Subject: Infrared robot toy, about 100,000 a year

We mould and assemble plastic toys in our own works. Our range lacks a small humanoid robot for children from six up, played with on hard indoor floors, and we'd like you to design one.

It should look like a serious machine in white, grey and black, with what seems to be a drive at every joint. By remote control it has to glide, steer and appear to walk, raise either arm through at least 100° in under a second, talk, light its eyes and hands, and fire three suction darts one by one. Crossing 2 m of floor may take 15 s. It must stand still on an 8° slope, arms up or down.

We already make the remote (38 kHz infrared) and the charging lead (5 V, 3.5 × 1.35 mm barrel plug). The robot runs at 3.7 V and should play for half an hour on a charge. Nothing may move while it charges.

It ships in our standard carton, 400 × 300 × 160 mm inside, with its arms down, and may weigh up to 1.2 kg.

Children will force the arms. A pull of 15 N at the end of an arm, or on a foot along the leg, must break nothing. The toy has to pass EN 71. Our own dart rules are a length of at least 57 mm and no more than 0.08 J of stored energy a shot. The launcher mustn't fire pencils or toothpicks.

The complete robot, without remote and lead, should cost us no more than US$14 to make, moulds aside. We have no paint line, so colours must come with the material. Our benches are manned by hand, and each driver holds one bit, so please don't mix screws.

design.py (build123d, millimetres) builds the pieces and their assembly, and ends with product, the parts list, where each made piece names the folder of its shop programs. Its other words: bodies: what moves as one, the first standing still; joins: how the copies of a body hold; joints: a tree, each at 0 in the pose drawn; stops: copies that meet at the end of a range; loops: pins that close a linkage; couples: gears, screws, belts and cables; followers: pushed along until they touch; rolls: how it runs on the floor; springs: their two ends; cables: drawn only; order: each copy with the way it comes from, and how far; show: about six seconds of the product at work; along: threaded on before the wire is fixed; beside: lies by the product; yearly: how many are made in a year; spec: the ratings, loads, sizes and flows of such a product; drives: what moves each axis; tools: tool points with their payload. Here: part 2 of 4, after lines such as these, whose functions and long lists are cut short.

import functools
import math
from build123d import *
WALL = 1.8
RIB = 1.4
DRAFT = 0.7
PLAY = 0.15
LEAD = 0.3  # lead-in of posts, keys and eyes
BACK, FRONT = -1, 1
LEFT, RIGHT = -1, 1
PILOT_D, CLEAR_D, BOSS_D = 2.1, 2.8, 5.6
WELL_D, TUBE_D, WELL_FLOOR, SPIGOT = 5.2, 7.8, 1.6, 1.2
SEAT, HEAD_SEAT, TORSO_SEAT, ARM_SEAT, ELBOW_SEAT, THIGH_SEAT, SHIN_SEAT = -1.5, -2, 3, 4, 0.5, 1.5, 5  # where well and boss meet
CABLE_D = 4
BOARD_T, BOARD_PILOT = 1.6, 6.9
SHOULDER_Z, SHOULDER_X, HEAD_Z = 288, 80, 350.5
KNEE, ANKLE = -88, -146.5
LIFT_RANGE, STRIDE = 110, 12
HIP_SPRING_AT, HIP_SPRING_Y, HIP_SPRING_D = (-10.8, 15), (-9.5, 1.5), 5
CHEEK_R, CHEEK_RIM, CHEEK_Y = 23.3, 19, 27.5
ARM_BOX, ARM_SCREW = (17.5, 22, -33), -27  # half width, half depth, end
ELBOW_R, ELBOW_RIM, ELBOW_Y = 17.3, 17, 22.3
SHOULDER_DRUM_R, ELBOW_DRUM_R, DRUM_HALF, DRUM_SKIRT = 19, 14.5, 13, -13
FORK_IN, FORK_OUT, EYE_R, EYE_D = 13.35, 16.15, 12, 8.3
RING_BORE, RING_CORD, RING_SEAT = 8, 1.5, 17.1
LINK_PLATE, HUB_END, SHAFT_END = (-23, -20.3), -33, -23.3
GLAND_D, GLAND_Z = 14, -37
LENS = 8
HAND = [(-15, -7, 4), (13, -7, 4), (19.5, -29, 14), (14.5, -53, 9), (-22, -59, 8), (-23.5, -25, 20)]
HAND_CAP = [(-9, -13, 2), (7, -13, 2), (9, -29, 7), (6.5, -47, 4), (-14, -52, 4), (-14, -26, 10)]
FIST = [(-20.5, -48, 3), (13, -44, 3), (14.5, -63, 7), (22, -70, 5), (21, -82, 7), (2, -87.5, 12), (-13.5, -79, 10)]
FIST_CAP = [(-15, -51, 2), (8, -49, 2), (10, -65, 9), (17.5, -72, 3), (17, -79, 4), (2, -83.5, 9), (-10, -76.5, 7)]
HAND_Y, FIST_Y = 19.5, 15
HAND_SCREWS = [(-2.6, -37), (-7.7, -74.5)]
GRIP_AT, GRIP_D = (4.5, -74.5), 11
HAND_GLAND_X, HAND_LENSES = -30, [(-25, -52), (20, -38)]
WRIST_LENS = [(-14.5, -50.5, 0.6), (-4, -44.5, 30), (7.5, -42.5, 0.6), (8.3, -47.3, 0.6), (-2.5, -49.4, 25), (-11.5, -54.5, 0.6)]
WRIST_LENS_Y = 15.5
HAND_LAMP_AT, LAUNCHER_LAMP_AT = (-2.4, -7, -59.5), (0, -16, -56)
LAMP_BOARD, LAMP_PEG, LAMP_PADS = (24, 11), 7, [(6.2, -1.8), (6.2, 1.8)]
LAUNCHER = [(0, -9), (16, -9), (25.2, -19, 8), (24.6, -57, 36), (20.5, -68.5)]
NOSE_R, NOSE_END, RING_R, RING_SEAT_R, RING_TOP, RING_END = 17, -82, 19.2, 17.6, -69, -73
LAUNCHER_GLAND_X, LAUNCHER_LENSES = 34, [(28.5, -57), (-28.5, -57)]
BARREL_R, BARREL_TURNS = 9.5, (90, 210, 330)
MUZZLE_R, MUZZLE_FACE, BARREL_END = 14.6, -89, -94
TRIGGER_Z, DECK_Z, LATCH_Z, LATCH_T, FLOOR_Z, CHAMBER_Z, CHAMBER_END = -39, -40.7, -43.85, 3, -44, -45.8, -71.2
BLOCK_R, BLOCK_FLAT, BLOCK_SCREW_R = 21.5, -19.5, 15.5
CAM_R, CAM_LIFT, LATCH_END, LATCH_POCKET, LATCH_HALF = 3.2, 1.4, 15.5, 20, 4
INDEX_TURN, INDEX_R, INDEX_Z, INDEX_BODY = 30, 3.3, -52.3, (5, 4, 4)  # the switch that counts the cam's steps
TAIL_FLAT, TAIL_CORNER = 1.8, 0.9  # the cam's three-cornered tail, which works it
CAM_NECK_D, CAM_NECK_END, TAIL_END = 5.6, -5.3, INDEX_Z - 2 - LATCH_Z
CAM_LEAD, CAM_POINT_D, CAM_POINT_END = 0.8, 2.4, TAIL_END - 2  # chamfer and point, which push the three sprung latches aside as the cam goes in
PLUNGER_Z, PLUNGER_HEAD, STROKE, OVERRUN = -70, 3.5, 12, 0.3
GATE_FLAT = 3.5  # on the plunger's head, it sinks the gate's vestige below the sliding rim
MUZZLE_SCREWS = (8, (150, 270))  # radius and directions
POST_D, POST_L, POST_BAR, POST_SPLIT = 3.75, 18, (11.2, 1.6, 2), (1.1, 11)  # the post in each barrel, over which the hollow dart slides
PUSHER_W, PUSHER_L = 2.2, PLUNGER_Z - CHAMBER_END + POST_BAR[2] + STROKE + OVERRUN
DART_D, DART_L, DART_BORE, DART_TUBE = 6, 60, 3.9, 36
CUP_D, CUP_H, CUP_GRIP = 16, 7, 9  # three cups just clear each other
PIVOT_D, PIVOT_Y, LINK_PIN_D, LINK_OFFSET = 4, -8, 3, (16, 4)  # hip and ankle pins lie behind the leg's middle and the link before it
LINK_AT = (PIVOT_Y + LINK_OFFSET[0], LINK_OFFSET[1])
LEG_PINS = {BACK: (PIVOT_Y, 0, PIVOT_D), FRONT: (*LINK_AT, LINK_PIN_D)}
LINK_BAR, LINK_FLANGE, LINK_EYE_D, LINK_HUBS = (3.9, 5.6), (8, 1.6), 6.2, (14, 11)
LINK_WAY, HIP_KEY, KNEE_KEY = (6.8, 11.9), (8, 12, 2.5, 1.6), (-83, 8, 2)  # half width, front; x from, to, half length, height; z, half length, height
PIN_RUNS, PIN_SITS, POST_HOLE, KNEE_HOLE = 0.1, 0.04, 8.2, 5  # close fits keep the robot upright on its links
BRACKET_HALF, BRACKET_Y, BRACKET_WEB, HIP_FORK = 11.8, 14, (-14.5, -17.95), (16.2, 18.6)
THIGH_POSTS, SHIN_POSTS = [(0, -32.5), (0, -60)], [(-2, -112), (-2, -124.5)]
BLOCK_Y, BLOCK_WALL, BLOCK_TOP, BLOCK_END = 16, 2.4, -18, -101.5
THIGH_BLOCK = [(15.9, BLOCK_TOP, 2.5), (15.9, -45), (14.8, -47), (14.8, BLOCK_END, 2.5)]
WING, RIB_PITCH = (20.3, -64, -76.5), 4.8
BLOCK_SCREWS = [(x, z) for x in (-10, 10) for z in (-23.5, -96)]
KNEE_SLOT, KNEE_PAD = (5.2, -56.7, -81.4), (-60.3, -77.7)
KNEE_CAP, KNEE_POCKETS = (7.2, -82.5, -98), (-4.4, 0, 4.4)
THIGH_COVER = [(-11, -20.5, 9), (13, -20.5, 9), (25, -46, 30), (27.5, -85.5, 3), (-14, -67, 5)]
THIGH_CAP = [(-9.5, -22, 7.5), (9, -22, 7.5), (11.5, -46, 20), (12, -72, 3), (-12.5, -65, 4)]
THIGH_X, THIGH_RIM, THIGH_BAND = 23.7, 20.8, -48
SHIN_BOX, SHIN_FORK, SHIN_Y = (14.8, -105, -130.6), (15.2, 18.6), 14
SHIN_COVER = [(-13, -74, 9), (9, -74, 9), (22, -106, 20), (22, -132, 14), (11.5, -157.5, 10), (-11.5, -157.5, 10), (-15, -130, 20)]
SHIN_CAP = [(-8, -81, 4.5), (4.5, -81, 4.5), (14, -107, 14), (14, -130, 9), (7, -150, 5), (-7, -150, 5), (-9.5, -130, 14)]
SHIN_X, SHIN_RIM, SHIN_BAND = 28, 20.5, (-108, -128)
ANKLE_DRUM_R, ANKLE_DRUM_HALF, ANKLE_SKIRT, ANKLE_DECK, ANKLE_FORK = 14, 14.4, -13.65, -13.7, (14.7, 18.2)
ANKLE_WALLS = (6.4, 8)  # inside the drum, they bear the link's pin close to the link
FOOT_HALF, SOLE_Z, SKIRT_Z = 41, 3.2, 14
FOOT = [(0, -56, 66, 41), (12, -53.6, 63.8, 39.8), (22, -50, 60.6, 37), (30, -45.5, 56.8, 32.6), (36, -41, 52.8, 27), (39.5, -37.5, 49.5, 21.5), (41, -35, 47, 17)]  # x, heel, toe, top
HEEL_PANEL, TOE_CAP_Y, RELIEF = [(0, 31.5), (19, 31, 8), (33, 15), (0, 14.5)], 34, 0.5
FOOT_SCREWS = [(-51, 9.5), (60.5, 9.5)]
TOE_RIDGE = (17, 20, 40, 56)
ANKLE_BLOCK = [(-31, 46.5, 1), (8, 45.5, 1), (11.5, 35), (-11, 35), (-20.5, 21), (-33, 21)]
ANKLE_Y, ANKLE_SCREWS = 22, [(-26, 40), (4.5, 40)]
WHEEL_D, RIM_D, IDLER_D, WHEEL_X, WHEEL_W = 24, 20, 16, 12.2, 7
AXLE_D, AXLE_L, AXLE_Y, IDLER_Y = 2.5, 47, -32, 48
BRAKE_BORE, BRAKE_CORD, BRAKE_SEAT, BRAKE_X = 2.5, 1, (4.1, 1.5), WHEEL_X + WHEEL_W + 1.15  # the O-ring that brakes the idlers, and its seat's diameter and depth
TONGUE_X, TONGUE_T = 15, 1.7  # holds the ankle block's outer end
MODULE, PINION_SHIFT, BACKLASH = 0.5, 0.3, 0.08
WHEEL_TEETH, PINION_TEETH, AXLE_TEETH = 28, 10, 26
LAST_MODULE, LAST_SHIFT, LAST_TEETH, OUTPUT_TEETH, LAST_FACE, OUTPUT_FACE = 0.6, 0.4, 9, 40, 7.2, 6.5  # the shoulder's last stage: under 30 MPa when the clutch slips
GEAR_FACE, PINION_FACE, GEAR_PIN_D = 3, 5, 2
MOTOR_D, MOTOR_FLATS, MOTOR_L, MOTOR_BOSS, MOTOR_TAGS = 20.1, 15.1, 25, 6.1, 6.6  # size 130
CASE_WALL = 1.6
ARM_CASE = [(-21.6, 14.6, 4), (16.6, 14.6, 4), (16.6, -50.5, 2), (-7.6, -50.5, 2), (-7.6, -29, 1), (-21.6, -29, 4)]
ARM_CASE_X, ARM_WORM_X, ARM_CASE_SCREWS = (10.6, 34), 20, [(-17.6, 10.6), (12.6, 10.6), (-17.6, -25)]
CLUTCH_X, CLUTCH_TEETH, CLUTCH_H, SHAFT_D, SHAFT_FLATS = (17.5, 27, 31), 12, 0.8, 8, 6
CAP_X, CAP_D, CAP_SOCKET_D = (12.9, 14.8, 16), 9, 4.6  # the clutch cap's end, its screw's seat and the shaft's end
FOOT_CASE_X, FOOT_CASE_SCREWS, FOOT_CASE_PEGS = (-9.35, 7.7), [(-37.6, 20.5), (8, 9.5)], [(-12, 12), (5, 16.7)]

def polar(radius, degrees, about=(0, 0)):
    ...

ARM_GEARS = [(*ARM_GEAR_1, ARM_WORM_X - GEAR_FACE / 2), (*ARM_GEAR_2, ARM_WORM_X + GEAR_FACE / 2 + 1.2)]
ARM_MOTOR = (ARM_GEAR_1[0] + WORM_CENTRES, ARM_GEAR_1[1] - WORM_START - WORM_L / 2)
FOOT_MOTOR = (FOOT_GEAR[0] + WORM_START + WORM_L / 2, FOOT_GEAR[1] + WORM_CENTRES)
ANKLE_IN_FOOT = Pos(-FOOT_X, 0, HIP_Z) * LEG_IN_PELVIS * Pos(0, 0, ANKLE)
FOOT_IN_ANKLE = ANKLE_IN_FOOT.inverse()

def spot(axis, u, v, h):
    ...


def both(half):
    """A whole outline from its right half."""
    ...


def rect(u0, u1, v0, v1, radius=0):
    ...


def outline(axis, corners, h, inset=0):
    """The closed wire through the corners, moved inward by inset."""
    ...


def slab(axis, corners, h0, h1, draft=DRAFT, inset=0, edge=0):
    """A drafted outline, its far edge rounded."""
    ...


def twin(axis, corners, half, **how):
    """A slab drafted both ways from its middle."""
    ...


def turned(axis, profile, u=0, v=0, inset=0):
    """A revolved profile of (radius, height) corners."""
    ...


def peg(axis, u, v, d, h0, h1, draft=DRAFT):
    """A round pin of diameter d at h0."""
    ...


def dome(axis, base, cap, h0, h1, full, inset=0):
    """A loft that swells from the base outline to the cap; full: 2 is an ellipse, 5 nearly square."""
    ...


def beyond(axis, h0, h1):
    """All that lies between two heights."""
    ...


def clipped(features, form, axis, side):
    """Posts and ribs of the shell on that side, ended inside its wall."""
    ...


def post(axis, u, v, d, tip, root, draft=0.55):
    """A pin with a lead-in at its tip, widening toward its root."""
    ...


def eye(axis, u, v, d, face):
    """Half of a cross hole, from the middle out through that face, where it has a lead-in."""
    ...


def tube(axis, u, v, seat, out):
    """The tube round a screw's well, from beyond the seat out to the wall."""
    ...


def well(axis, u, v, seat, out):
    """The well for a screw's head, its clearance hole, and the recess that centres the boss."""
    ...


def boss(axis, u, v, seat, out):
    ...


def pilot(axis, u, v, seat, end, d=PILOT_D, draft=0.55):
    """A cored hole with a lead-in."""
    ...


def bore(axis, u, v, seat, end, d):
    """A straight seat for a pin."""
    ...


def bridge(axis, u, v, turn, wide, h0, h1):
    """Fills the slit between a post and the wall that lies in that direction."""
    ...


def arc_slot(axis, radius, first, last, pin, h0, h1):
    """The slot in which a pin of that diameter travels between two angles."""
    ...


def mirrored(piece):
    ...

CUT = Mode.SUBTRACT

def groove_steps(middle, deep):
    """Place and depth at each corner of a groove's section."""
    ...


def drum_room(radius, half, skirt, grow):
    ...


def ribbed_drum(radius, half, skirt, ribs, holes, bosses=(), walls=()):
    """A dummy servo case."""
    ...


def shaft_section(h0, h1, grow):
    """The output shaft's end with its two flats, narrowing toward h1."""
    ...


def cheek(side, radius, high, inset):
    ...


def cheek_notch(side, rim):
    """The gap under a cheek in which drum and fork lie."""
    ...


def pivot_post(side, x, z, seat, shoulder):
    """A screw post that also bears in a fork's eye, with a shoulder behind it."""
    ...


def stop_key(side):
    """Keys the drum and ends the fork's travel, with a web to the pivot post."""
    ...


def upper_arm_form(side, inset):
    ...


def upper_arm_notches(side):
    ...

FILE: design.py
def upper_arm_half(side):
    with BuildPart() as shell:
        add(upper_arm_form(side, 0))
        add(upper_arm_form(side, WALL), mode=CUT)
        add(upper_arm_notches(side), mode=CUT)
        ribs = [Rot(0, turn, 0) * slab("y", rect(-0.5, 0.5, 5, 30), side * (CHEEK_RIM + 1), side * 40, -1) for turn in (-50, 0, 50)]
        inner = [pivot_post(side, 0, 0, ARM_SEAT, RING_SEAT), pivot_post(side, 0, ARM_SCREW + 0.01, ARM_SEAT, FORK_OUT), stop_key(side), *ribs]
        add(clipped(inner, upper_arm_form(side, WALL / 2), "y", side))
        if side == BACK:
            add([well("y", 0, z, ARM_SEAT, -40) for z in (0, ARM_SCREW)], mode=CUT)
        else:
            add([pilot("y", 0, 0, ARM_SEAT, CHEEK_Y - 4), pilot("y", 0, ARM_SCREW, ARM_SEAT, ARM_BOX[1] - 1.3)], mode=CUT)
    return shell.part


def make_upper_arm_back():
    return upper_arm_half(BACK)


def make_upper_arm_front():
    return upper_arm_half(FRONT)


def gland(side, x, inset):
    way = math.copysign(1, x)
    return turned("x", [(0, x), (GLAND_D / 2 - 0.6, x - way * 0.8, 2.2), (GLAND_D / 2 + 0.6, way * 10), (0, way * 10)], 0, GLAND_Z, inset) - beyond("y", 0, -side * 10)


def lens_pod(side, x, z, tail, inset):
    """A flat-faced fin that carries a side lens."""
    way = math.copysign(1, x)
    return slab("y", [(x, z + 8, 2.5), (x, z - 8, 2.5), (x - way * 8, z - tail), (x - way * 12, z - tail), (x - way * 12, z + 13), (x - way * 8, z + 13)], 0, side * (7.2 - inset), inset=inset, edge=1.4 - inset)


def forearm_notches(side, gland_x, lenses):
    half = LENS / 2 + 0.1
    windows = [slab("y", rect(x - 2.3, x + 2.3, z - half, z + half), -side, side * half) for x, z in lenses]
    return [cheek_notch(side, ELBOW_RIM), peg("x", 0, GLAND_Z, CABLE_D + 0.2, gland_x - 4, gland_x + 4, 0), *windows]


def lamp_mount(x, y, z, way):
    """Boss and peg for a lamp board."""
    return [boss("y", x, z, y, -40), peg("y", x - way * LAMP_PEG, z, 1.9, y + BOARD_T + 0.4, -40, -0.5)]


@functools.cache
def hand_form(side, inset):
    form = dome("y", HAND, HAND_CAP, 0, side * HAND_Y, 3, inset) + dome("y", FIST, FIST_CAP, 0, side * FIST_Y, 3, inset)
    form += [cheek(side, ELBOW_R, ELBOW_Y, inset), gland(side, HAND_GLAND_X, inset), *(lens_pod(side, x, z, 13, inset) for x, z in HAND_LENSES)]
    r = GRIP_D / 2 + inset
    form -= turned("y", [(0, -side), (r, -side), (r + 0.4, side * 11, 6), (r + 3.5 - inset / 2, side * 16), (0, side * 16)], *GRIP_AT)
    return form - slab("y", WRIST_LENS, side * (WRIST_LENS_Y - inset * 0.7), side * 25, -1, -0.1 - inset * 0.7)


def hand_half(side):
    with BuildPart() as shell:
        add(hand_form(side, 0))
        add(hand_form(side, WALL), mode=CUT)
        add(forearm_notches(side, HAND_GLAND_X, HAND_LENSES), mode=CUT)
        inner = [pivot_post(side, 0, 0, ELBOW_SEAT, RING_SEAT), stop_key(side)]
        if side == BACK:
            inner += [*(tube("y", *at, SEAT, -40) for at in HAND_SCREWS), *lamp_mount(*HAND_LAMP_AT, LEFT)]
        else:
            inner += [boss("y", *at, SEAT, 40) for at in HAND_SCREWS]
        add(clipped(inner, hand_form(side, WALL / 2), "y", side))
        add(slab("y", WRIST_LENS, side * 13, side * 17, 0, 1.1), mode=CUT)
        if side == BACK:
            x, y, z = HAND_LAMP_AT
            add([well("y", 0, 0, ELBOW_SEAT, -40), *(well("y", *at, SEAT, -40) for at in HAND_SCREWS), pilot("y", x, z, y, y - BOARD_PILOT)], mode=CUT)
        else:
            add([pilot("y", 0, 0, ELBOW_SEAT, ELBOW_Y - 1.5), *(pilot("y", *at, SEAT, end - 1.5) for at, end in zip(HAND_SCREWS, (HAND_Y, FIST_Y)))], mode=CUT)
    return shell.part


def make_hand_back():
    return hand_half(BACK)


def make_hand_front():
    return hand_half(FRONT)


def wrist_lens(side):
    with BuildPart() as lens:
        add(slab("y", WRIST_LENS, side * WRIST_LENS_Y, side * 25))
        add(dome("y", HAND, HAND_CAP, 0, side * HAND_Y, 3, -0.3), mode=Mode.INTERSECT)
    return lens.part


def make_wrist_lens_back():
    return wrist_lens(BACK)


def make_wrist_lens_front():
    return wrist_lens(FRONT)


def make_side_lens():
    """About the middle of the wall's inner face, facing +x."""
    half = LENS / 2
    with BuildPart() as lens:
        add(slab("x", rect(-half - 0.9, half + 0.9, -half - 0.9, half + 0.9, 1), 0, -1.1))
        add(slab("x", rect(-half, half, -half, half, 1), 0, WALL + 0.3, edge=0.5))
    return lens.part


@functools.cache
def launcher_form(side, inset):
    step = LAUNCHER[-1][1] - 0.3
    barrel = turned("z", [*LAUNCHER, (RING_SEAT_R, step), (RING_SEAT_R, RING_END - 3), (0, RING_END - 3)], inset=inset * 0.95)
    form = barrel & slab("y", rect(-40, 40, RING_END - inset / 2, 0), 0, side * 40)
    return form + [cheek(side, ELBOW_R, ELBOW_Y, inset), gland(side, LAUNCHER_GLAND_X, inset), *(lens_pod(side, x, z, 11, inset) for x, z in LAUNCHER_LENSES)]


def launcher_ribs(side):
    """Ribs that hold the firing unit and the end of its motor."""
    rib = lambda z0, start: slab("y", rect(-30, 30, z0, z0 + 1.1), side * start, side * 40, -0.5)
    rings = [rib(z, 7) - peg("z", 0, 0, 38, z - 2, z + 3, 0) for z in (TRIGGER_Z + 0.3, CHAMBER_Z - 1.4)]
    deck = rib(DRUM_SKIRT - 1.7, 0.1) - slab("y", rect(-7.5, 10.5, -20, -10), -side, side * 3)
    key = slab("y", rect(-6, 6, FLOOR_Z - 1.4, FLOOR_Z), BLOCK_FLAT - PLAY, -40, -0.5)
    return [*rings, deck] + [key] * (side == BACK)


def launcher_half(side):
    with BuildPart() as shell:
        add(launcher_form(side, 0))
        add(launcher_form(side, WALL), mode=CUT)
        add(forearm_notches(side, LAUNCHER_GLAND_X, LAUNCHER_LENSES), mode=CUT)
        inner = [pivot_post(side, 0, 0, ELBOW_SEAT, RING_SEAT), stop_key(side), *launcher_ribs(side)] + lamp_mount(*LAUNCHER_LAMP_AT, RIGHT) * (side == BACK)
        add(clipped(inner, launcher_form(side, WALL / 2), "y", side))
        if side == BACK:
            x, y, z = LAUNCHER_LAMP_AT
            add([well("y", 0, 0, ELBOW_SEAT, -40), pilot("y", x, z, y, y - BOARD_PILOT)], mode=CUT)
        else:
            add(pilot("y", 0, 0, ELBOW_SEAT, ELBOW_Y - 1.5), mode=CUT)
    return shell.part


def make_launcher_back():
    return launcher_half(BACK)


def make_launcher_front():
    return launcher_half(FRONT)


def make_nose_ring():
    top, bore = RING_TOP, MUZZLE_R + PLAY
    with BuildPart() as ring:
        add(turned("z", [(RING_SEAT_R + 0.35, top), (RING_R, top), (RING_R - 0.1, RING_END - 1.6, 1), (NOSE_R, RING_END - 1.7), (NOSE_R - 0.3, NOSE_END, 1.2), (bore - 0.1, NOSE_END),
                         (bore, RING_END), (RING_SEAT_R + 0.02, RING_END), (RING_SEAT_R + 0.06, top - 0.3)]))
    return ring.part


def barrel_spots():
    return [polar(BARREL_R, turn) for turn in BARREL_TURNS]


def block_screws():
    return [polar(BLOCK_SCREW_R, turn + 60) for turn in BARREL_TURNS]


def muzzle_screws():
    radius, turns = MUZZLE_SCREWS
    return [polar(radius, turn) for turn in turns]


def firing_deck(h0, h1):
    """The disc of block and motor plate, with a flat for the key rib and a notch for the lamp wires."""
    return peg("z", 0, 0, 2 * BLOCK_R, h0, h1) - [slab("z", rect(-30, 30, -30, BLOCK_FLAT), h0, h1, 0), slab("z", rect(17, 25, -1.5, 3.5, 1), h0, h1, 0)]


def make_barrel_block():
    with BuildPart() as block:
        add(firing_deck(FLOOR_Z, CHAMBER_Z))
        inside, outside = LATCH_HALF + PLAY, LATCH_HALF + PLAY + 1.3
        guide = both([(inside, 6.5), (outside, 6.5), (outside, LATCH_POCKET - 1.2), (2.5, LATCH_POCKET + 1.2)])[::-1]
        for turn in BARREL_TURNS:
            walls = slab("z", guide, FLOOR_Z, DECK_Z) - slab("z", both([(inside, 5), (inside, LATCH_POCKET - 1.9), (1.9, LATCH_POCKET)]), FLOOR_Z, DECK_Z + 1, -DRAFT)
            add(Rot(0, 0, turn - 90) * walls)
        add([peg("z", *at, 11.3, CHAMBER_Z, CHAMBER_END, 0.55) for at in barrel_spots()])
        add([peg("z", *at, BOSS_D, FLOOR_Z, DECK_Z) for at in block_screws()] + [peg("z", *at, BOSS_D, CHAMBER_Z, -48.5) for at in block_screws()])
        for at, turn in zip(muzzle_screws(), MUZZLE_SCREWS[1]):
            add([tube("z", *at, PLUNGER_Z, CHAMBER_Z + 0.5), bridge("z", *at, turn, 2.4, -48, CHAMBER_Z + 0.5)])
        long, wide, high = INDEX_BODY
        seat = [slab("z", rect(INDEX_R + 0.3, INDEX_R + long + 0.5, -0.6, 0.6), CHAMBER_Z, INDEX_Z + high / 2), slab("z", rect(INDEX_R + long, INDEX_R + long + RIB, -5.5, 5.5), CHAMBER_Z, INDEX_Z + 0.3)]
        seat += [slab("z", rect(INDEX_R + 0.4, INDEX_R + 2.6, way * wide / 2, way * 3.5), CHAMBER_Z, INDEX_Z - high / 2) for way in (-1, 1)]
        add([Rot(0, 0, INDEX_TURN) * rib for rib in seat])
        add([pilot("z", *at, DECK_Z, -49) for at in block_screws()] + [well("z", *at, PLUNGER_Z, FLOOR_Z + 0.01) for at in muzzle_screws()], mode=CUT)
        add([turned("z", [(0, FLOOR_Z + 1), (2, FLOOR_Z + 1), (2, CHAMBER_Z + 0.6), (2.6, CHAMBER_Z), (4.07, CHAMBER_Z), (4.3, CHAMBER_END), (0, CHAMBER_END)], *at) for at in barrel_spots()], mode=CUT)
        add(peg("z", 0, 0, 5.8, FLOOR_Z + 1, CHAMBER_Z - 1, 0), mode=CUT)
    return block.part


def make_motor_plate():
    with BuildPart() as plate:
        add(firing_deck(DECK_Z, TRIGGER_Z))
        add([slab("z", rect(-4.5, 4.5, way * 5.1, way * 6.6), TRIGGER_Z, TRIGGER_Z + 8) for way in (-1, 1)])
        add([peg("z", *at, d, DECK_Z - 1, TRIGGER_Z + 0.01, 0) for at, d in [((0, 0), 4.15), *((at, CLEAR_D) for at in block_screws())]], mode=CUT)
        add([peg("z", *at, 4.33, DECK_Z, TRIGGER_Z, 25.5) for at in barrel_spots()], mode=CUT)  # the plungers' tips bottom in these
    return plate.part


def muzzle_room(grow):
    return peg("z", 0, 0, 2 * (MUZZLE_R - 1.4 + grow), CHAMBER_END, MUZZLE_FACE + 1.5 - grow)


def post_notches():
    """In the back end of each barrel, for the bar of its post."""
    half, high = POST_BAR[1] / 2 + 0.05, POST_BAR[2]
    return [Rot(0, 0, turn) * slab("z", rect(BARREL_R - half, BARREL_R + half, -5, 5), CHAMBER_END - high, PLUNGER_Z + 1, -DRAFT) for turn in BARREL_TURNS]


def make_muzzle():
    with BuildPart() as muzzle:
        add(turned("z", [(0, CHAMBER_END), (15.7, CHAMBER_END), (15.7, RING_END + 0.05), (MUZZLE_R, RING_END + 0.05), (MUZZLE_R - 0.2, MUZZLE_FACE, 1), (0, MUZZLE_FACE)]))
        add(muzzle_room(0), mode=CUT)
        add([turned("z", [(0, PLUNGER_Z), (4.2 - LEAD, PLUNGER_Z), (4.2, PLUNGER_Z - LEAD), (4.4, MUZZLE_FACE + 0.5), (4.35, BARREL_END), (0, BARREL_END)], *at) for at in barrel_spots()])
        add([Rot(0, 0, turn) * slab("z", rect(BARREL_R - 4.8, BARREL_R + 3.4, -4.8, 4.8, 2), MUZZLE_FACE + 0.6, BARREL_END + 2) for turn in BARREL_TURNS])  # squared collars
        add([boss("z", *at, PLUNGER_Z, MUZZLE_FACE + 0.5) for at in muzzle_screws()])
        add([peg("z", *at, DART_D + 0.2, PLUNGER_Z, BARREL_END, -0.5) for at in barrel_spots()], mode=CUT)
        add([pilot("z", *at, PLUNGER_Z, MUZZLE_FACE + 1.5) for at in muzzle_screws()] + post_notches(), mode=CUT)
    return muzzle.part


def make_barrel_post():
    """About the back of its bar. It leaves a gap of 1.3 in the barrel, too narrow for a nail or toothpick to cock the plunger."""
    (long, thick, high), (slot, deep), r = POST_BAR, POST_SPLIT, POST_D / 2
    tip = -high - POST_L
    with BuildPart() as stem:
        add(slab("x", both([(long / 2, -0.05), (long / 2, -high - 1.5), (4.5, -high - 1.5), (4.3, -high)]), -thick / 2, thick / 2, 0))
        add(turned("z", [(0, 0.5 - high), (r, 0.5 - high), (r - 0.17, tip + 1), (r - 0.5, tip), (0, tip)]))
        add(slab("x", both([(r - 0.4, tip + 5), (r, tip + 2.5), (r - 0.5, tip + 0.6)]), -0.6, 0.6, 0))
        add(slab("x", rect(-slot / 2, slot / 2, tip - 1, tip + deep, 0.4), -3, 3, 0), mode=CUT)
    return stem.part


def make_trigger_cam():
    """About its underside, the lobe toward -y."""
    nose, r, neck = 1.6, CAM_NECK_D / 2, CAM_NECK_END
    with BuildPart() as cam:
        with BuildSketch():
            lean = math.degrees(math.asin((CAM_R - nose) / (CAM_R + CAM_LIFT - nose)))
            tip = (0, nose - CAM_R - CAM_LIFT)
            Circle(CAM_R)
            with Locations(tip):
                Circle(nose)
            Polygon(polar(CAM_R, 180 + lean), polar(nose, 180 + lean, tip), polar(nose, -lean, tip), polar(CAM_R, -lean), align=None)
        extrude(amount=LATCH_T)
        chamfer(cam.faces().sort_by(Axis.Z)[0].edges(), CAM_LEAD)
        add(turned("z", [(0, CAM_LEAD), (r, CAM_LEAD), (r - 0.06, neck), (1.5, neck - 1.2), (0, neck - 1.2)]))
        pointed = turned("z", [(0, neck), (r, neck), (r, TAIL_END), (CAM_POINT_D / 2, CAM_POINT_END), (0, CAM_POINT_END)])
        add(slab("z", [(*polar(2 * TAIL_FLAT, turn), TAIL_CORNER) for turn in BARREL_TURNS], neck, CAM_POINT_END, 0.55) & pointed)
        add(peg("z", 0, 0, 2.96, -5.5, 4, 0) - slab("z", rect(-3, 3, 1, 3), -6, 4, 0), mode=CUT)  # D bore for the N20 shaft
    return cam.part


def make_latch():
    """About the launcher's axis, sliding along +x."""
    with BuildPart() as latch:
        add(slab("z", [(CAM_R + 0.02, -2, 1), (6, -LATCH_HALF, 1), (LATCH_END, -LATCH_HALF, 0.6), (LATCH_END, LATCH_HALF, 0.6), (6, LATCH_HALF, 1), (CAM_R + 0.02, 2, 1)], 0, LATCH_T, 0))
        add(slab("z", rect(BARREL_R - 2.3 - CAM_LIFT, BARREL_R + 1.15, -2.2, 2.2, 1), -1, LATCH_T + 1, 0), mode=CUT)
    return latch.part


def make_plunger():
    """About the front face of its head."""
    catch = LATCH_Z + LATCH_T + 0.1 - PLUNGER_Z - STROKE
    with BuildPart() as plunger:
        add(turned("z", [(0, 0), (3.95, 0.05), (3.95, PLUNGER_HEAD - 0.1), (1.8, PLUNGER_HEAD), (1.8, catch - 5), (1.1, catch - 3.4), (1.1, catch), (1.8, catch), (1.8, catch + 0.5), (0.7, catch + 2.8), (0, catch + 2.8)]))
        add(slab("z", rect(-3, 3, GATE_FLAT, 5), -1, PLUNGER_HEAD + 1, 0), mode=CUT)
        r = DART_D / 2 + 0.02  # two pushers pass the post's bar and bear on the rim of the dart's tail
        rod = turned("z", [(0, 0.5), (r, 0.5), (r, 1 - PUSHER_L), (r - 0.15, -PUSHER_L), (0, -PUSHER_L)])
        add([rod & slab("x", rect(way * (POST_D / 2 + 0.1), way * 4, -PUSHER_L - 1, 1), -PUSHER_W / 2, PUSHER_W / 2, 0) for way in (-1, 1)])
    return plunger.part


def dart_stick(tip):
    r, waist, tail, step = DART_D / 2, 2.2, tip - DART_L, tip - CUP_GRIP
    return turned("z", [(0, tail), (r, tail, 0.4), (r, tail + DART_TUBE), (waist, tail + DART_TUBE + 3), (waist, step), (1.5, step), (1.5, tip - 2.2), (waist, tip - 2.2), (waist, tip, 0.8), (0, tip)])


def dart_bore():
    return pilot("z", 0, 0, 0, DART_TUBE, DART_BORE, 0.5)


def make_dart_shaft():
    with BuildPart() as shaft:
        add(dart_stick(DART_L))
        add(dart_bore(), mode=CUT)
    return shaft.part


def cup_form():
    r = CUP_D / 2
    return turned("z", [(0, -CUP_GRIP), (3.4, -CUP_GRIP), (3.6, 1), (r, CUP_H - 0.8), (r, CUP_H), (r - 0.6, CUP_H), (2.4, 2.2, 4), (0, 2.2)])


def make_dart_cup():
    """About the tip of the shaft, over whose knob it is moulded."""
    with BuildPart() as cup:
        add(cup_form())
        add(dart_stick(0), mode=CUT)
    return cup.part


# Legs: drawn for the right side, where -x is the inner flank


def hip_bracket_holes(side):
    y, z = LINK_OFFSET
    turn = math.degrees(math.atan2(z, y))
    slot = Pos(0, PIVOT_Y, 0) * arc_slot("x", math.hypot(y, z), turn - STRIDE, turn + STRIDE, LINK_PIN_D, 0, side * 60)
    return [eye("x", PIVOT_Y, 0, PIVOT_D + PIN_RUNS, side * (BRACKET_HALF - 0.05)), slot, eye("x", *THIGH_POSTS[0], EYE_D, side * HIP_FORK[1])]


def hip_fork_channel():
    inner, web = HIP_FORK[0], BRACKET_WEB[1]
    return slab("y", both([(inner - 1.5, web), (inner, web - 1.5), (inner + 0.3, -50)]), -30, 30, 0)


def make_hip_bracket_right():
    (top, web), (inner, outer), (x, z), (back, front) = BRACKET_WEB, HIP_FORK, HIP_SPRING_AT, HIP_SPRING_Y
    ear, (key_from, key_to, key_half, key_high) = THIGH_POSTS[0][1], HIP_KEY
    with BuildPart() as bracket:
        add(slab("y", both([(outer - 4.5, top), (outer + 0.2, top - 5), (outer - 0.1, -45)]), -20, 20, 0))
        add(slab("x", [(4, top), (BRACKET_Y, top - 2), (BRACKET_Y + 0.1, top - 5), (10.5, ear - 9.5, 8.5), (-10.5, ear - 9.5, 8.5), (-BRACKET_Y - 0.1, top - 5), (-BRACKET_Y, top)], -25, 25, 0), mode=Mode.INTERSECT)
        add(hip_fork_channel(), mode=CUT)
        neck = slab("z", rect(-BRACKET_HALF - 0.1, BRACKET_HALF + 0.1, -BRACKET_Y + 0.1, BRACKET_Y - 0.1, 1), top - 2.2, z + 3, 0.55)
        arch = Rot(-3.5, 0, 0) * slab("y", both([(BRACKET_HALF + 0.3, 10.4, 8.8), (BRACKET_HALF + 0.3, -20)]), -20, 20, 0)
        window = [(front + 0.05, z + 2.5), (front, z - 4.8), (back, z - 4, 1.5), (back - 0.05, z + 2.5)]
        heel = back - 2.8 - (z + 0.5) * math.tan(math.radians(STRIDE))  # the rear finger widens toward its root as far as the stride lets it
        lever = slab("x", [(heel, 2), (13, 2), (12.5, 9.3), (front + 2.8, z + 2.5, 1), *window, (back - 2.8, z + 2.5, 1)], -15, x + 1, 0)
        add(neck & (arch + lever))
        room = slab("z", rect(x + 0.9, -x - 0.9, -20, BRACKET_Y - 2), top - 1, z + 4, -0.55)
        add(room - slab("z", rect(-20, 20, -25, 2 - BRACKET_Y), top - 2, -7.5, 0.55), mode=CUT)
        add(slab("z", rect(-LINK_HUBS[0] / 2 - 0.4, LINK_HUBS[0] / 2 + 0.4, 3.5, LINK_WAY[1], 1), web - 1, top, 0), mode=CUT)  # way for the link and the wires
        for way in (-1, 1):  # keys that clock it on the thigh block
            add(slab("z", rect(way * key_from, way * key_to, -key_half, key_half), web + 0.5, web - key_high, 0, edge=LEAD))
            add(hip_bracket_holes(way), mode=CUT)
    return bracket.part


def make_hip_bracket_left():
    return mirrored(make_hip_bracket_right())


def thigh_block_flank(side):
    return [(side * -5, BLOCK_TOP + 1), (side * BLOCK_Y, BLOCK_TOP + 0.6, 10.5), (side * BLOCK_Y, BLOCK_END - 0.6, 9), (side * -5, BLOCK_END - 1)]


@functools.cache
def thigh_block_form(side, inset):
    return slab("y", both(THIGH_BLOCK), 0, side * (BLOCK_Y + 1), inset=inset) & slab("x", thigh_block_flank(side), -25, 25, 0, inset)


def thigh_block_groove(side, x, z0, z1):
    steps = groove_steps(x, 1.3)
    floor = Solid.make_loft([outline("x", thigh_block_flank(side), at, deep) for at, deep in steps], ruled=True)
    return slab("y", rect(steps[0][0] + 0.05, steps[-1][0] - 0.05, z0, z1), side * 20, side * 9.5, 0) - floor


def thigh_block_notches(side):
    """Openings in the seam for the covers' posts, the keys of hip bracket and shin frame, the link and the wires."""
    (key_from, key_to, key_half, key_high), (z, half, high), (wide, front) = HIP_KEY, KNEE_KEY, LINK_WAY
    holes = [(*THIGH_POSTS[0], POST_HOLE, THIGH_BLOCK[0][0]), (*THIGH_POSTS[1], POST_HOLE, THIGH_BLOCK[-1][0]), (0, KNEE, KNEE_HOLE, THIGH_BLOCK[-1][0])]
    posts = [eye("x", *hole, face) + eye("x", *hole, -face) for *hole, face in holes]
    keys = [slab("y", rect(way * (key_from - 0.2), way * (key_to + 0.2), BLOCK_TOP - key_high - 0.1, BLOCK_TOP + 1), -side, side * (key_half + 0.03)) for way in (-1, 1)]
    keys.append(slab("y", rect(-17, 17, z - high / 2 - 0.04, z + high / 2 + 0.04), -side, side * (half + 0.1)))
    ways = [slab("y", rect(-wide, wide, at - 5, at + 5), -1, front) for at in (BLOCK_TOP - 1, BLOCK_END + 1)]
    return posts + keys + ways * (side == FRONT)


def wing_rooms():
    half, top, end = WING
    return [slab("y", rect(way * 15.9, way * (half - 1.4), end + 1.4, top - 1.4), 1, 3 - BLOCK_Y) for way in (-1, 1)]

def thigh_block_half(side):
    half, top, end = WING
    with BuildPart() as block:
        add(thigh_block_form(side, 0))
        for k in range(-2, 3):
            if side == FRONT:
                add([thigh_block_groove(side, k * RIB_PITCH, *span) for span in ((-46, BLOCK_TOP - 3.5), (BLOCK_END + 3.5, -78))], mode=CUT)
            else:
                add(thigh_block_groove(side, k * RIB_PITCH, -46, BLOCK_TOP - (10 if abs(k) == 2 else 4)), mode=CUT)
        if side == BACK:
            cap_half, cap_top, cap_end = KNEE_CAP
            add([thigh_block_groove(side, way * 2 * RIB_PITCH, -91.5, end - 2) for way in (-1, 1)], mode=CUT)
            add(thigh_block_form(side, -0.9) & slab("y", rect(-cap_half, cap_half, cap_end, cap_top, 1), -9.5, -20))
            add([slab("y", rect(x - 1.4, x + 1.4, cap_end + 1.5, cap_end + 8), -20, -9.5) - thigh_block_form(side, 1) for x in KNEE_POCKETS], mode=CUT)
            add(slab("y", rect(-half, half, end, top, 2), 0, -BLOCK_Y + 1.5, edge=1) - wing_rooms())
        add(thigh_block_form(side, BLOCK_WALL), mode=CUT)
        add(thigh_block_notches(side), mode=CUT)
        if side == BACK:
            add(clipped([tube("y", *at, SEAT, -20) for at in BLOCK_SCREWS], thigh_block_form(side, 1.8), "y", side))
            add([well("y", *at, SEAT, -20) for at in BLOCK_SCREWS], mode=CUT)
            add(slab("y", rect(-KNEE_SLOT[0], KNEE_SLOT[0], KNEE_SLOT[2], KNEE_SLOT[1], 0.6), -20, -12, 0), mode=CUT)
        else:
            corners = [bridge("y", x, z, turn, 4.8, 0, 20) for x, z in BLOCK_SCREWS for turn in (90 - math.copysign(90, x), math.copysign(90, z - KNEE))]
            for feature in clipped([*(boss("y", *at, SEAT, 20) for at in BLOCK_SCREWS), *corners], thigh_block_form(side, 1.8), "y", side):
                add(feature)
            add([pilot("y", *at, SEAT, 11) for at in BLOCK_SCREWS], mode=CUT)
    return block.part


def make_thigh_block_back():
    return thigh_block_half(BACK)


def make_thigh_block_front():
    return thigh_block_half(FRONT)


def make_levelling_link():
    """A strut of H section with a wide hub on each pin; the pad on its arm runs in the knee slot and steadies it."""
    (y, z), (thick, deep), (wide, flange), (top, end) = LINK_AT, LINK_BAR, LINK_FLANGE, KNEE_PAD
    low, middle = z + ANKLE, y + 0.2
    edge = lambda way: [(y + way * 2.7, z), (middle + way * deep / 2, z - 22), (middle + way * deep / 2, low + 22), (y + way * 2, low)]
    arm = [(y, -68.5), (-9, -68.5, 3), (-14.2, top - 1), (-14.2, end + 1), (-9, -73, 3), (y, -73)]
    flanges = both([(1, z - 23), (wide / 2, z - 33), (wide / 2, low + 33), (1, low + 23)])
    with BuildPart() as link:
        add([twin("x", corners, thick / 2, draft=0) for corners in (edge(1) + edge(-1)[::-1], arm)])
        add([slab("y", flanges, middle + way * deep / 2, middle + way * (deep / 2 - flange), 0) for way in (-1, 1)])
        add([peg("x", y, at, LINK_EYE_D, 0, way * hub / 2, 0.55) for at, hub in zip((z, low), LINK_HUBS) for way in (-1, 1)])
        add(twin("x", [(-13.9, top), (-13.9, end), (-15.4, end, 0.6), (-17, (top + end) / 2, 30), (-15.4, top, 0.6)], KNEE_SLOT[0] - 0.3))
        add([eye("x", y, at, LINK_PIN_D + PIN_RUNS, way * hub / 2) for at, hub in zip((z, low), LINK_HUBS) for way in (-1, 1)], mode=CUT)
    return link.part


def cover_post(side, y, z, seat):
    if side == LEFT:
        return tube("x", y, z, seat, -40)
    return boss("x", y, z, seat, 13) + post("x", y, z, TUBE_D + 0.25, 11.5, 40)


def cover_rib(side, y0, y1, z):
    """Spans the gap between a cover and the block or frame inside it."""
    return slab("x", rect(y0, y1, z - RIB / 2, z + RIB / 2), side * (SHIN_BOX[0] + 0.3), side * 40, -0.5)


def cover_window(side, rim, z, way, radius):
    """Frees the front band on one edge: all that lies toward way from z, between the side plates."""
    return slab("y", [(-side, z - way * 0.05), (side * rim, z + way * 1.2, radius), (side * rim, z + way * 60), (-side, z + way * 60)], -30, 40, 0)


@functools.cache
def thigh_cover_form(side, inset):
    return dome("x", THIGH_COVER, THIGH_CAP, 0, side * THIGH_X, 3.2, inset)


def thigh_cover_notches(side):
    return [slab("x", rect(-30, BLOCK_Y + 1.2, -100, 0), -side, side * THIGH_RIM), cover_window(side, THIGH_RIM, THIGH_BAND, 1, 11)]


def thigh_cover(side):
    with BuildPart() as cover:
        add(thigh_cover_form(side, 0))
        add(thigh_cover_form(side, WALL), mode=CUT)
        add(thigh_cover_notches(side), mode=CUT)
        upper, lower = (cover_post(side, *at, THIGH_SEAT) for at in THIGH_POSTS)
        add(clipped([upper, lower + cover_rib(side, -9, 12, THIGH_POSTS[1][1] + 4.2)], thigh_cover_form(side, WALL / 2), "x", side))
        add([well("x", *at, THIGH_SEAT, -40) if side == LEFT else pilot("x", *at, THIGH_SEAT, THIGH_X - 3) for at in THIGH_POSTS], mode=CUT)
    return cover.part


def make_thigh_cover_inner_right():
    return thigh_cover(LEFT)


def make_thigh_cover_outer_right():
    return thigh_cover(RIGHT)


def make_thigh_cover_inner_left():
    return mirrored(thigh_cover(LEFT))


def make_thigh_cover_outer_left():
    return mirrored(thigh_cover(RIGHT))


def shin_frame_holes(side):
    return [eye("x", *at, EYE_D, side * SHIN_BOX[0]) for at in SHIN_POSTS] + [eye("x", 0, KNEE, KNEE_HOLE + 0.2, side * SHIN_FORK[1])]


def shin_frame_room(grow):
    half, top, end = SHIN_BOX
    return slab("y", rect(-half, half, end, top + 1.2, 2.5), SHIN_Y + 1, WALL - SHIN_Y - grow, inset=1.7 - grow)


def make_shin_frame():
    (half, top, end), (inner, outer) = SHIN_BOX, SHIN_FORK
    web = BLOCK_END - PLAY
    with BuildPart() as frame:
        add(twin("y", both([(inner - 2, web), (inner, web + 2), (inner, KNEE + 12), (outer, KNEE + 12), (outer, web + 0.5), (half, top - 1), (half, end, 1)]), SHIN_Y))
        add(slab("x", both([(9, KNEE + 10.5, 8), (SHIN_Y + 1, web + 2), (SHIN_Y + 1, end - 2)]), -25, 25, 0), mode=Mode.INTERSECT)
        add(shin_frame_room(0), mode=CUT)
        add(slab("y", rect(-7, 7, end - 2, web + 1), SHIN_Y + 1, 2.5), mode=CUT)  # way for the link and the wires
        z, long, high = KNEE_KEY
        for way in (-1, 1):  # keys that the thigh block's halves shut round, so that the knee is rigid
            add(twin("y", rect(way * (half - BLOCK_WALL), way * (inner + 1), z - high / 2, z + high / 2), long))
            add(shin_frame_holes(way), mode=CUT)
    return frame.part


@functools.cache
def shin_cover_form(side, inset):
    return dome("x", SHIN_COVER, SHIN_CAP, 0, side * SHIN_X, 4.5, inset)


def shin_cover_notches(side):
    top, end = SHIN_BAND
    return [slab("x", rect(-30, SHIN_Y + 1.5, -170, -60), -side, side * SHIN_RIM), cover_window(side, SHIN_RIM, top, 1, 5), cover_window(side, SHIN_RIM, end, -1, 7)]


def shin_cover(side):
    with BuildPart() as cover:
        add(shin_cover_form(side, 0))
        add(shin_cover_form(side, WALL), mode=CUT)
        add(shin_cover_notches(side), mode=CUT)
        (y, z), face = LINK_AT, side * (ANKLE_FORK[1] + 0.3)
        upper, lower = (cover_post(side, *at, SHIN_SEAT) for at in SHIN_POSTS)
        keeper = slab("x", rect(y - 1, y + 0.4, ANKLE + z - 4.5, ANKLE + z + 4.5), face, side * 40, -0.5)  # keeps the link's pin in the ankle
        inner = [upper, lower + cover_rib(side, -9, 12, SHIN_POSTS[1][1] - 4.2), keeper, post("x", 0, KNEE, KNEE_HOLE - 0.1, side * 12.5, side * 40, 0.8), peg("x", PIVOT_Y, ANKLE, 6.8, face, side * 40, -DRAFT)]
        add(clipped(inner, shin_cover_form(side, WALL / 2), "x", side))
        add([well("x", *at, SHIN_SEAT, -40) if side == LEFT else pilot("x", *at, SHIN_SEAT, SHIN_X - 3.5) for at in SHIN_POSTS], mode=CUT)
        add([pilot("x", PIVOT_Y, ANKLE, face, side * (ANKLE_PIN_L / 2 + 0.2), PIVOT_D + PIN_RUNS + 0.03), peg("x", PIVOT_Y, ANKLE, 2.6, face, side * 25.2),
             peg("x", 0, KNEE, 2.6, side * 12, side * (SHIN_X - 1.6))], mode=CUT)
    return cover.part


def make_shin_cover_inner_right():
    return shin_cover(LEFT)


def make_shin_cover_outer_right():
    return shin_cover(RIGHT)


def make_shin_cover_inner_left():
    return mirrored(shin_cover(LEFT))


def make_shin_cover_outer_left():
    return mirrored(shin_cover(RIGHT))


def ankle_drum_holes(side):
    return [eye("y", y, z, d + PIN_SITS, side * (ANKLE_DRUM_HALF - PLAY)) for y, z, d in LEG_PINS.values()]


def ankle_drum_way():
    """For the link and the wires."""
    return slab("z", rect(2.5, 11.3, -5.9, 5.9, 1), 0, 20, -DRAFT)


def make_ankle_drum():
    inside = drum_room(ANKLE_DRUM_R, ANKLE_DRUM_HALF, ANKLE_SKIRT, 0.5)
    walls = [slab("z", rect(-20, 20, *(side * y for y in ANKLE_WALLS)), -6, 15, -0.5) & inside for side in (BACK, FRONT)]
    return ribbed_drum(ANKLE_DRUM_R, ANKLE_DRUM_HALF, ANKLE_SKIRT, 6, [*ankle_drum_holes(BACK), *ankle_drum_holes(FRONT), ankle_drum_way()], walls=walls)


def ankle_room(side):
    below = [*ANKLE_BLOCK[:3], (12.5, 10), (-34, 10), ANKLE_BLOCK[-1]]
    plinth = ANKLE_IN_FOOT * slab("y", rect(-ANKLE_FORK[1], ANKLE_FORK[1], -26, ANKLE_DECK), -side, side * (16 - WALL), inset=WALL)
    return slab("y", below, -side, side * (ANKLE_Y - WALL), inset=WALL) + plinth


def ankle_way(side):
    """For the wires."""
    return ANKLE_IN_FOOT * slab("y", rect(-8, 8, -17, -12), -side, side * 8)


def ankle_fork_holes(side, way):
    """The ankle pin passes the back half's forks and the link's pin the front half's."""
    y, z, d = LEG_PINS[side]
    return [eye("x", y, z, d + PIN_SITS, way * (ANKLE_FORK[1] - 0.4))]


def ankle_block_body(side):
    inner, outer = ANKLE_FORK
    with BuildPart() as block:
        add(slab("y", ANKLE_BLOCK, 0, side * ANKLE_Y))
        add(ANKLE_IN_FOOT * slab("y", rect(-outer, outer, -22, ANKLE_DECK), 0, side * 16))
        profile = slab("x", both([(11, 12, 9), (15.5, ANKLE_DECK - 1)]), -25, 25, 0)
        add([ANKLE_IN_FOOT * (slab("y", rect(way * inner, way * (outer - 0.3), ANKLE_DECK - 1, 13), 0, side * 16) & profile) for way in (-1, 1)])
        middle = (ANKLE_SCREWS[0][0] + ANKLE_SCREWS[1][0]) / 2
        add(slab("y", [(middle - 13, 35.3), (middle + 13, 35.3), (middle, 49, 15)], side * (ANKLE_Y - 1), side * (ANKLE_Y + 0.5)))  # arched relief
        x, z = ANKLE_BLOCK[2]  # tongues
        add([slab("y", rect(-30, -21.5, 21.3, 23.1), side * (ANKLE_Y - 1), side * (ANKLE_Y + 3)), slab("y", rect(x - 1.5, TONGUE_X, z, z + TONGUE_T), 0, side * 15, 0.5)])
        add(ankle_room(side), mode=CUT)
        add(ankle_way(side), mode=CUT)
        inside = slab("y", ANKLE_BLOCK, 0, side * (ANKLE_Y - 0.6), inset=0.6)
        for at, turn in zip(ANKLE_SCREWS, (180, 0)):
            add([bridge("y", *at, way, 4.8, 0, side * ANKLE_Y) & inside for way in ((turn,) if side == FRONT else (turn, 90))])
        if side == BACK:
            add([tube("y", *at, SEAT, 0.6 - ANKLE_Y) for at in ANKLE_SCREWS])
            add([well("y", *at, SEAT, -25) for at in ANKLE_SCREWS], mode=CUT)
        else:
            add([boss("y", *at, SEAT, ANKLE_Y - 0.6) for at in ANKLE_SCREWS])
            add([pilot("y", *at, SEAT, 17) for at in ANKLE_SCREWS], mode=CUT)
    return block.part


def ankle_block_half(side):
    """About the middle of the ankle drum, square to its pins."""
    with BuildPart() as block:
        add(FOOT_IN_ANKLE * ankle_block_body(side))
        for way in (-1, 1):
            add(ankle_fork_holes(side, way), mode=CUT)
    return block.part


def make_ankle_block_back_right():
    return ankle_block_half(BACK)


def make_ankle_block_front_right():
    return ankle_block_half(FRONT)


def make_ankle_block_back_left():
    return mirrored(ankle_block_half(BACK))


def make_ankle_block_front_left():
    return mirrored(ankle_block_half(FRONT))


def foot_section(x, heel, toe, top):
    lift = x * math.tan(math.radians(0.8))
    sole, skirt = SOLE_Z + lift, SKIRT_Z - 4 * lift
    rise = top - skirt
    return [(heel, sole, 2.6), (toe, sole, 2.6), (toe - 0.5, skirt, 3), (toe - 1.1 * rise - 3, top, 2 * rise + 3), (heel + 0.82 * rise + 2, top, 1.1 * rise + 3), (heel + 0.5, skirt, 3)]


@functools.cache
def foot_form(side, inset):
    return Solid.make_loft([outline("x", foot_section(*row), side * (row[0] - inset * (row[0] / FOOT_HALF) ** 2), inset) for row in FOOT])


def foot_notches(side):
    """Openings in the seam for the ankle block and the wheels."""
    reach = (ANKLE_BLOCK[2][0] if side == RIGHT else -ANKLE_BLOCK[-1][0]) + 0.2
    ankle = slab("x", rect(-ANKLE_Y - 1.1, ANKLE_Y + 1.1, 20.5, 50), -side, side * reach, 1)
    wheels = [slab("x", rect(y0, y1, 0, 7), -side, side * (WHEEL_X + WHEEL_W + 0.8)) for y0, y1 in ((AXLE_Y - 12.5, -11.5), (IDLER_Y - 8.6, IDLER_Y + 8.6))]
    return [ankle, *wheels]


def well_mouths():
    """Blunts the edge where each screw well runs out of the heel and the toe."""
    return [slab("x", rect(y, y + math.copysign(9, y), z - 1.5, z + 1.5), -7.5, -50, -0.55) for y, z in FOOT_SCREWS]


def foot_half(side):
    start, end, y0, y1 = TOE_RIDGE
    lid = FOOT_CASE_X[1] + WALL + PLAY
    with BuildPart() as foot:
        add(foot_form(side, 0))
        add(foot_form(side, -RELIEF) & slab("y", both(HEEL_PANEL), -24, -70, 0))
        add(foot_form(side, -RELIEF) & slab("x", rect(TOE_CAP_Y, 80, SKIRT_Z + 1, 50), -side, side * 50))
        add(slab("x", foot_section(*FOOT[1]), side * FOOT[1][0], side * end, inset=0.3) & slab("x", rect(y0, y1, SKIRT_Z + 2, 50), side * (start - 4), side * 30))
        add(foot_form(side, WALL), mode=CUT)
        add(foot_notches(side), mode=CUT)
        idler = WHEEL_X + WHEEL_W + 0.3
        inner = [bridge("x", y, z, turn, 4.8, 0, side * 30) for y, z in FOOT_SCREWS for turn in (-90, 90 - math.copysign(90, y))]
        inner += [peg("x", *at, 5.8, side * lid, side * 50, -0.5) for at in FOOT_CASE_PEGS] + [peg("x", IDLER_Y, IDLER_D / 2, 6.2, side * idler, side * 50, -0.5)]
        web = lambda y, z0, z1, x: slab("x", rect(y - 0.6, y + 0.6, z0, z1), side * x, side * 50, -0.5)
        if side == LEFT:
            inner += [*(tube("x", *at, SEAT, -50) for at in FOOT_SCREWS), *(web(y, 0, z, 12) for y, z in FOOT_CASE_PEGS)]
            for way in (-1, 1):  # channels for the ankle block's tongues, on webs
                inner += [slab("x", rect(way * (ANKLE_Y - 2.2), way * (ANKLE_Y + 4.8), 19.7, 21.1), -21, -50, -0.5), web(way * (ANKLE_Y - 1), 0, 20.4, 21.2),
                          slab("x", rect(way * (ANKLE_Y + 1.2), way * (ANKLE_Y + 4.8), 23.2, 24.6), -21, -50, -0.5), web(way * (ANKLE_Y + 4), 20.4, 45, 21.2)]
        else:
            z = ANKLE_BLOCK[2][1]  # slotted webs lead the weight from the ankle block to the gearbox
            slot = slab("x", rect(-30, 30, z, z + TONGUE_T), 10, TONGUE_X + 0.4, 0)
            inner += [*(boss("x", *at, SEAT, 50) for at in FOOT_SCREWS), *(web(y, 0, 45, 12) - slot for y, _ in FOOT_CASE_PEGS)]
        for feature in clipped(inner, foot_form(side, WALL / 2), "x", side):
            add(feature)
        if side == LEFT:
            add(well_mouths(), mode=CUT)
            add(bore("x", IDLER_Y, IDLER_D / 2, side * idler, side * (idler + BRAKE_SEAT[1]), BRAKE_SEAT[0]), mode=CUT)  # seat of the brake ring
        add([pilot("x", *at, side * lid, side * 34, 3.35) for at in FOOT_CASE_PEGS], mode=CUT)
        add([bore("x", IDLER_Y, IDLER_D / 2, side * idler, side * (AXLE_L / 2 + 0.5), AXLE_D + PLAY)], mode=CUT)
        add([well("x", *at, SEAT, -50) if side == LEFT else pilot("x", *at, SEAT, 6.5) for at in FOOT_SCREWS], mode=CUT)
    return foot.part


def make_foot_inner_right():
    return foot_half(LEFT)


def make_foot_outer_right():
    return foot_half(RIGHT)


def make_foot_inner_left():
    return mirrored(foot_half(LEFT))


def make_foot_outer_left():
    return mirrored(foot_half(RIGHT))


# Drives. Gears and wheels turn about x, with a tooth toward +y.


def teeth(count, h0, h1, shift=0, module=MODULE):
    """An involute spur gear, 20 degrees."""
    pitch, pressure = module * count / 2, math.radians(20)
    base, tip, root = pitch * math.cos(pressure), pitch + module * (1 + shift / 2), pitch - module * (1.25 - shift)
    involute = lambda angle: math.tan(angle) - angle
    thick = (module * (math.pi / 2 + 2 * shift * math.tan(pressure)) - BACKLASH / 2) / (2 * pitch)
    half = lambda r: math.degrees(thick + involute(pressure) - involute(math.acos(min(1, base / r))))
    at, edges = lambda r, angle: spot("x", *polar(r, angle), h0), []
    for k in range(count):
        turn, step = k * 360 / count, 360 / count
        radii = (root, (max(base, root) + tip) / 2, tip)
        edges += [Edge.make_three_point_arc(*(at(r, turn - half(r)) for r in radii)), Edge.make_line(at(tip, turn - half(tip)), at(tip, turn + half(tip))),
                  Edge.make_three_point_arc(*(at(r, turn + half(r)) for r in radii[::-1])), Edge.make_line(at(root, turn + half(root)), at(root, turn + step - half(root)))]
    return Solid.extrude(Face(Wire(edges)), (h1 - h0, 0, 0))


def make_compound_gear():
    with BuildPart() as gear:
        add(teeth(WHEEL_TEETH, 0, GEAR_FACE))
        add(teeth(PINION_TEETH, GEAR_FACE, GEAR_FACE + PINION_FACE, PINION_SHIFT))
        add(peg("x", 0, 0, GEAR_PIN_D + 0.1, -1, 10, 0), mode=CUT)
    return gear.part


def make_second_gear():
    with BuildPart() as gear:
        add(teeth(WHEEL_TEETH, 0, GEAR_FACE))
        add(teeth(LAST_TEETH, GEAR_FACE, GEAR_FACE + LAST_FACE, LAST_SHIFT, LAST_MODULE))
        add(peg("x", 0, 0, GEAR_PIN_D + 0.08, -1, 12, 0), mode=CUT)
    return gear.part


def make_axle_gear():
    with BuildPart() as gear:
        add(teeth(AXLE_TEETH, 0, 3.8))
        add(peg("x", 0, 0, 5.4, 3.8, 5.2))
        add(bore("x", 0, 0, 0, 6, AXLE_D - 0.04), mode=CUT)
    return gear.part


def clutch_teeth(base, way, turn):
    """Radial ridges with 45 degree flanks."""
    ridge = slab("y", [(base - way * 0.3, -CLUTCH_H - 0.45), (base + way * CLUTCH_H, -0.15), (base + way * CLUTCH_H, 0.15), (base - way * 0.3, CLUTCH_H + 0.45)], 5.8, 8.2, 0)
    return [Rot(turn + k * 360 / CLUTCH_TEETH, 0, 0) * ridge for k in range(CLUTCH_TEETH)]


def make_output_gear():
    _, start, end = CLUTCH_X
    with BuildPart() as gear:
        add(teeth(OUTPUT_TEETH, 0, OUTPUT_FACE, module=LAST_MODULE))
        add(peg("x", 0, 0, 17.8, end - start, OUTPUT_FACE + 1, -DRAFT), mode=CUT)  # room for the shaft's flange
        add(clutch_teeth(end - start, -1, 0), mode=CUT)
        add(peg("x", 0, 0, 6.65, -1, 6, 0), mode=CUT)  # slides freely on the nylon shaft, also when that is damp
    return gear.part


def make_output_shaft():
    """Its ridges sit in the output gear's grooves and click over at 0.3 N m."""
    (inner, _, flange), rim = CLUTCH_X, ARM_CASE_X[1]
    flats, end = SHOULDER_X + HUB_END, SHOULDER_X + SHAFT_END
    with BuildPart() as shaft:
        spigot = [(0, CAP_X[2]), (CAP_SOCKET_D / 2 - LEAD, CAP_X[2]), (CAP_SOCKET_D / 2, CAP_X[2] + LEAD), (CAP_SOCKET_D / 2, inner + 0.1)]
        add(turned("x", [*spigot, (2.8, inner + 0.1), (3.1, inner + 0.4), (3.24, flange), (8.6, flange), (8.6, rim - PLAY), (SHAFT_D / 2 + 0.05, rim - PLAY), (SHAFT_D / 2 - 0.08, flats), (0, flats)]))
        add(shaft_section(flats, end, 0))
        add([ridge & peg("x", 0, 0, 16.2, flange - CLUTCH_H + 0.05, rim - 1, 0) - peg("x", 0, 0, 11.9, 0, 40, 0) for ridge in clutch_teeth(flange + 0.02, -1, 0)])
        add([pilot("x", 0, 0, CAP_X[2], 35), pilot("x", 0, 0, end, 37.6)], mode=CUT)
    return shaft.part


def make_clutch_cap():
    """Seats the clutch spring, and is the output shaft's inner journal."""
    (end, seat, socket), face, r, fit = CAP_X, CLUTCH_X[0], CAP_D / 2, CAP_SOCKET_D / 2 + 0.02
    with BuildPart() as cap:
        add(turned("x", [(WELL_D / 2, end), (r - LEAD, end), (r - 0.04, end + LEAD), (r, face), (fit + LEAD, face), (fit, face - LEAD), (fit, socket), (CLEAR_D / 2, socket), (CLEAR_D / 2, seat), (WELL_D / 2, seat)]))
    return cap.part


def case_room(corners, floor, rim, grow):
    return slab("x", corners, rim, floor + CASE_WALL - grow, inset=CASE_WALL - grow)


def motor_place(at, x, turn):
    """A motor whose flats face the lid and whose shaft points toward turn, counted from +y."""
    return Plane((x, *at), spot("x", *polar(1, turn + 90), 0), spot("x", *polar(1, turn), 0)).location


def motor_notch(place):
    """Lets the motor's terminals and rear bearing out through the end wall."""
    return place * slab("y", rect(-8.3, 8.3, -MOTOR_L - 4, -MOTOR_L + 1), 20 * motor_up(place), -3.4 * motor_up(place))


def motor_up(place):
    return round((place * Pos(0, 1, 0)).position.X - place.position.X)


def gear_case(corners, span, screws, place, gears, pin_seat):
    floor, rim = span
    up = motor_up(place)
    with BuildPart() as case:
        add(slab("x", corners, rim, floor))
        add(case_room(corners, floor, rim, 0), mode=CUT)
        inside = slab("x", corners, rim, floor + 0.5, inset=0.5)
        bulkhead = slab("y", rect(-5.4, 5.4, 0.1, 1.3), up * 3, -up * 10, -0.5) - slab("y", rect(-3.3, 3.3, -1, 3), up * 4, 0) - peg("z", 0, 0, MOTOR_BOSS + 0.1, -1, 3, 0)
        runners = [slab("y", rect(-6, 6, z, z + RIB), -up * (MOTOR_FLATS / 2 + 0.02), -up * 10, 0) for z in (-18, -6)]
        add([place * rib & inside for rib in (bulkhead, *runners)])
        add([boss("x", *at, rim, floor + 1) & inside for at in screws] + [peg("x", y, z, 4, x - PLAY, floor + 1, -0.5) for y, z, x in gears])
        add([pilot("x", *at, rim, rim - 14) for at in screws] + [bore("x", y, z, x - PLAY, pin_seat, GEAR_PIN_D - 0.02) for y, z, x in gears], mode=CUT)
        add(motor_notch(place), mode=CUT)
    return case.part


def gear_lid(corners, rim, screws, gears, faces):
    with BuildPart() as lid:
        add(slab("x", corners, rim - 1.4, rim + WALL, inset=-1.3))
        add(slab("x", corners, rim - 1.5, rim, 0, -0.1), mode=CUT)
        for (y, z, x), face in zip(gears, faces):
            end = x + GEAR_FACE + face + PLAY
            add(peg("x", y, z, 4.2, end, rim + 0.5, -0.5))
            add(bore("x", y, z, end, rim + 0.7, GEAR_PIN_D + 0.05), mode=CUT)
        add([peg("x", *at, CLEAR_D, rim - 0.5, rim + 3, 0) for at in screws], mode=CUT)
    return lid.part


ARM_MOTOR_PLACE = motor_place(ARM_MOTOR, ARM_WORM_X, 90)
FOOT_MOTOR_PLACE = motor_place(FOOT_MOTOR, 0, 180)
ARM_PIN_X, FOOT_PIN_X = ARM_CASE_X[0] + 2, FOOT_CASE_X[0] + 1.2


def make_shoulder_gear_case():
    floor, thrust, mouth, r = ARM_CASE_X[0] + 1, CAP_X[0] - PLAY, CLUTCH_X[0] - 1, CAP_D / 2 + 0.08
    with BuildPart() as case:
        add(gear_case(ARM_CASE, ARM_CASE_X, ARM_CASE_SCREWS, ARM_MOTOR_PLACE, ARM_GEARS, ARM_PIN_X))
        add(turned("x", [(2.9, floor), (6.1, floor), (6, mouth), (r + LEAD, mouth), (r, mouth - LEAD), (r - 0.04, thrust), (2.9, thrust)]))  # bearing for the clutch cap
    return case.part
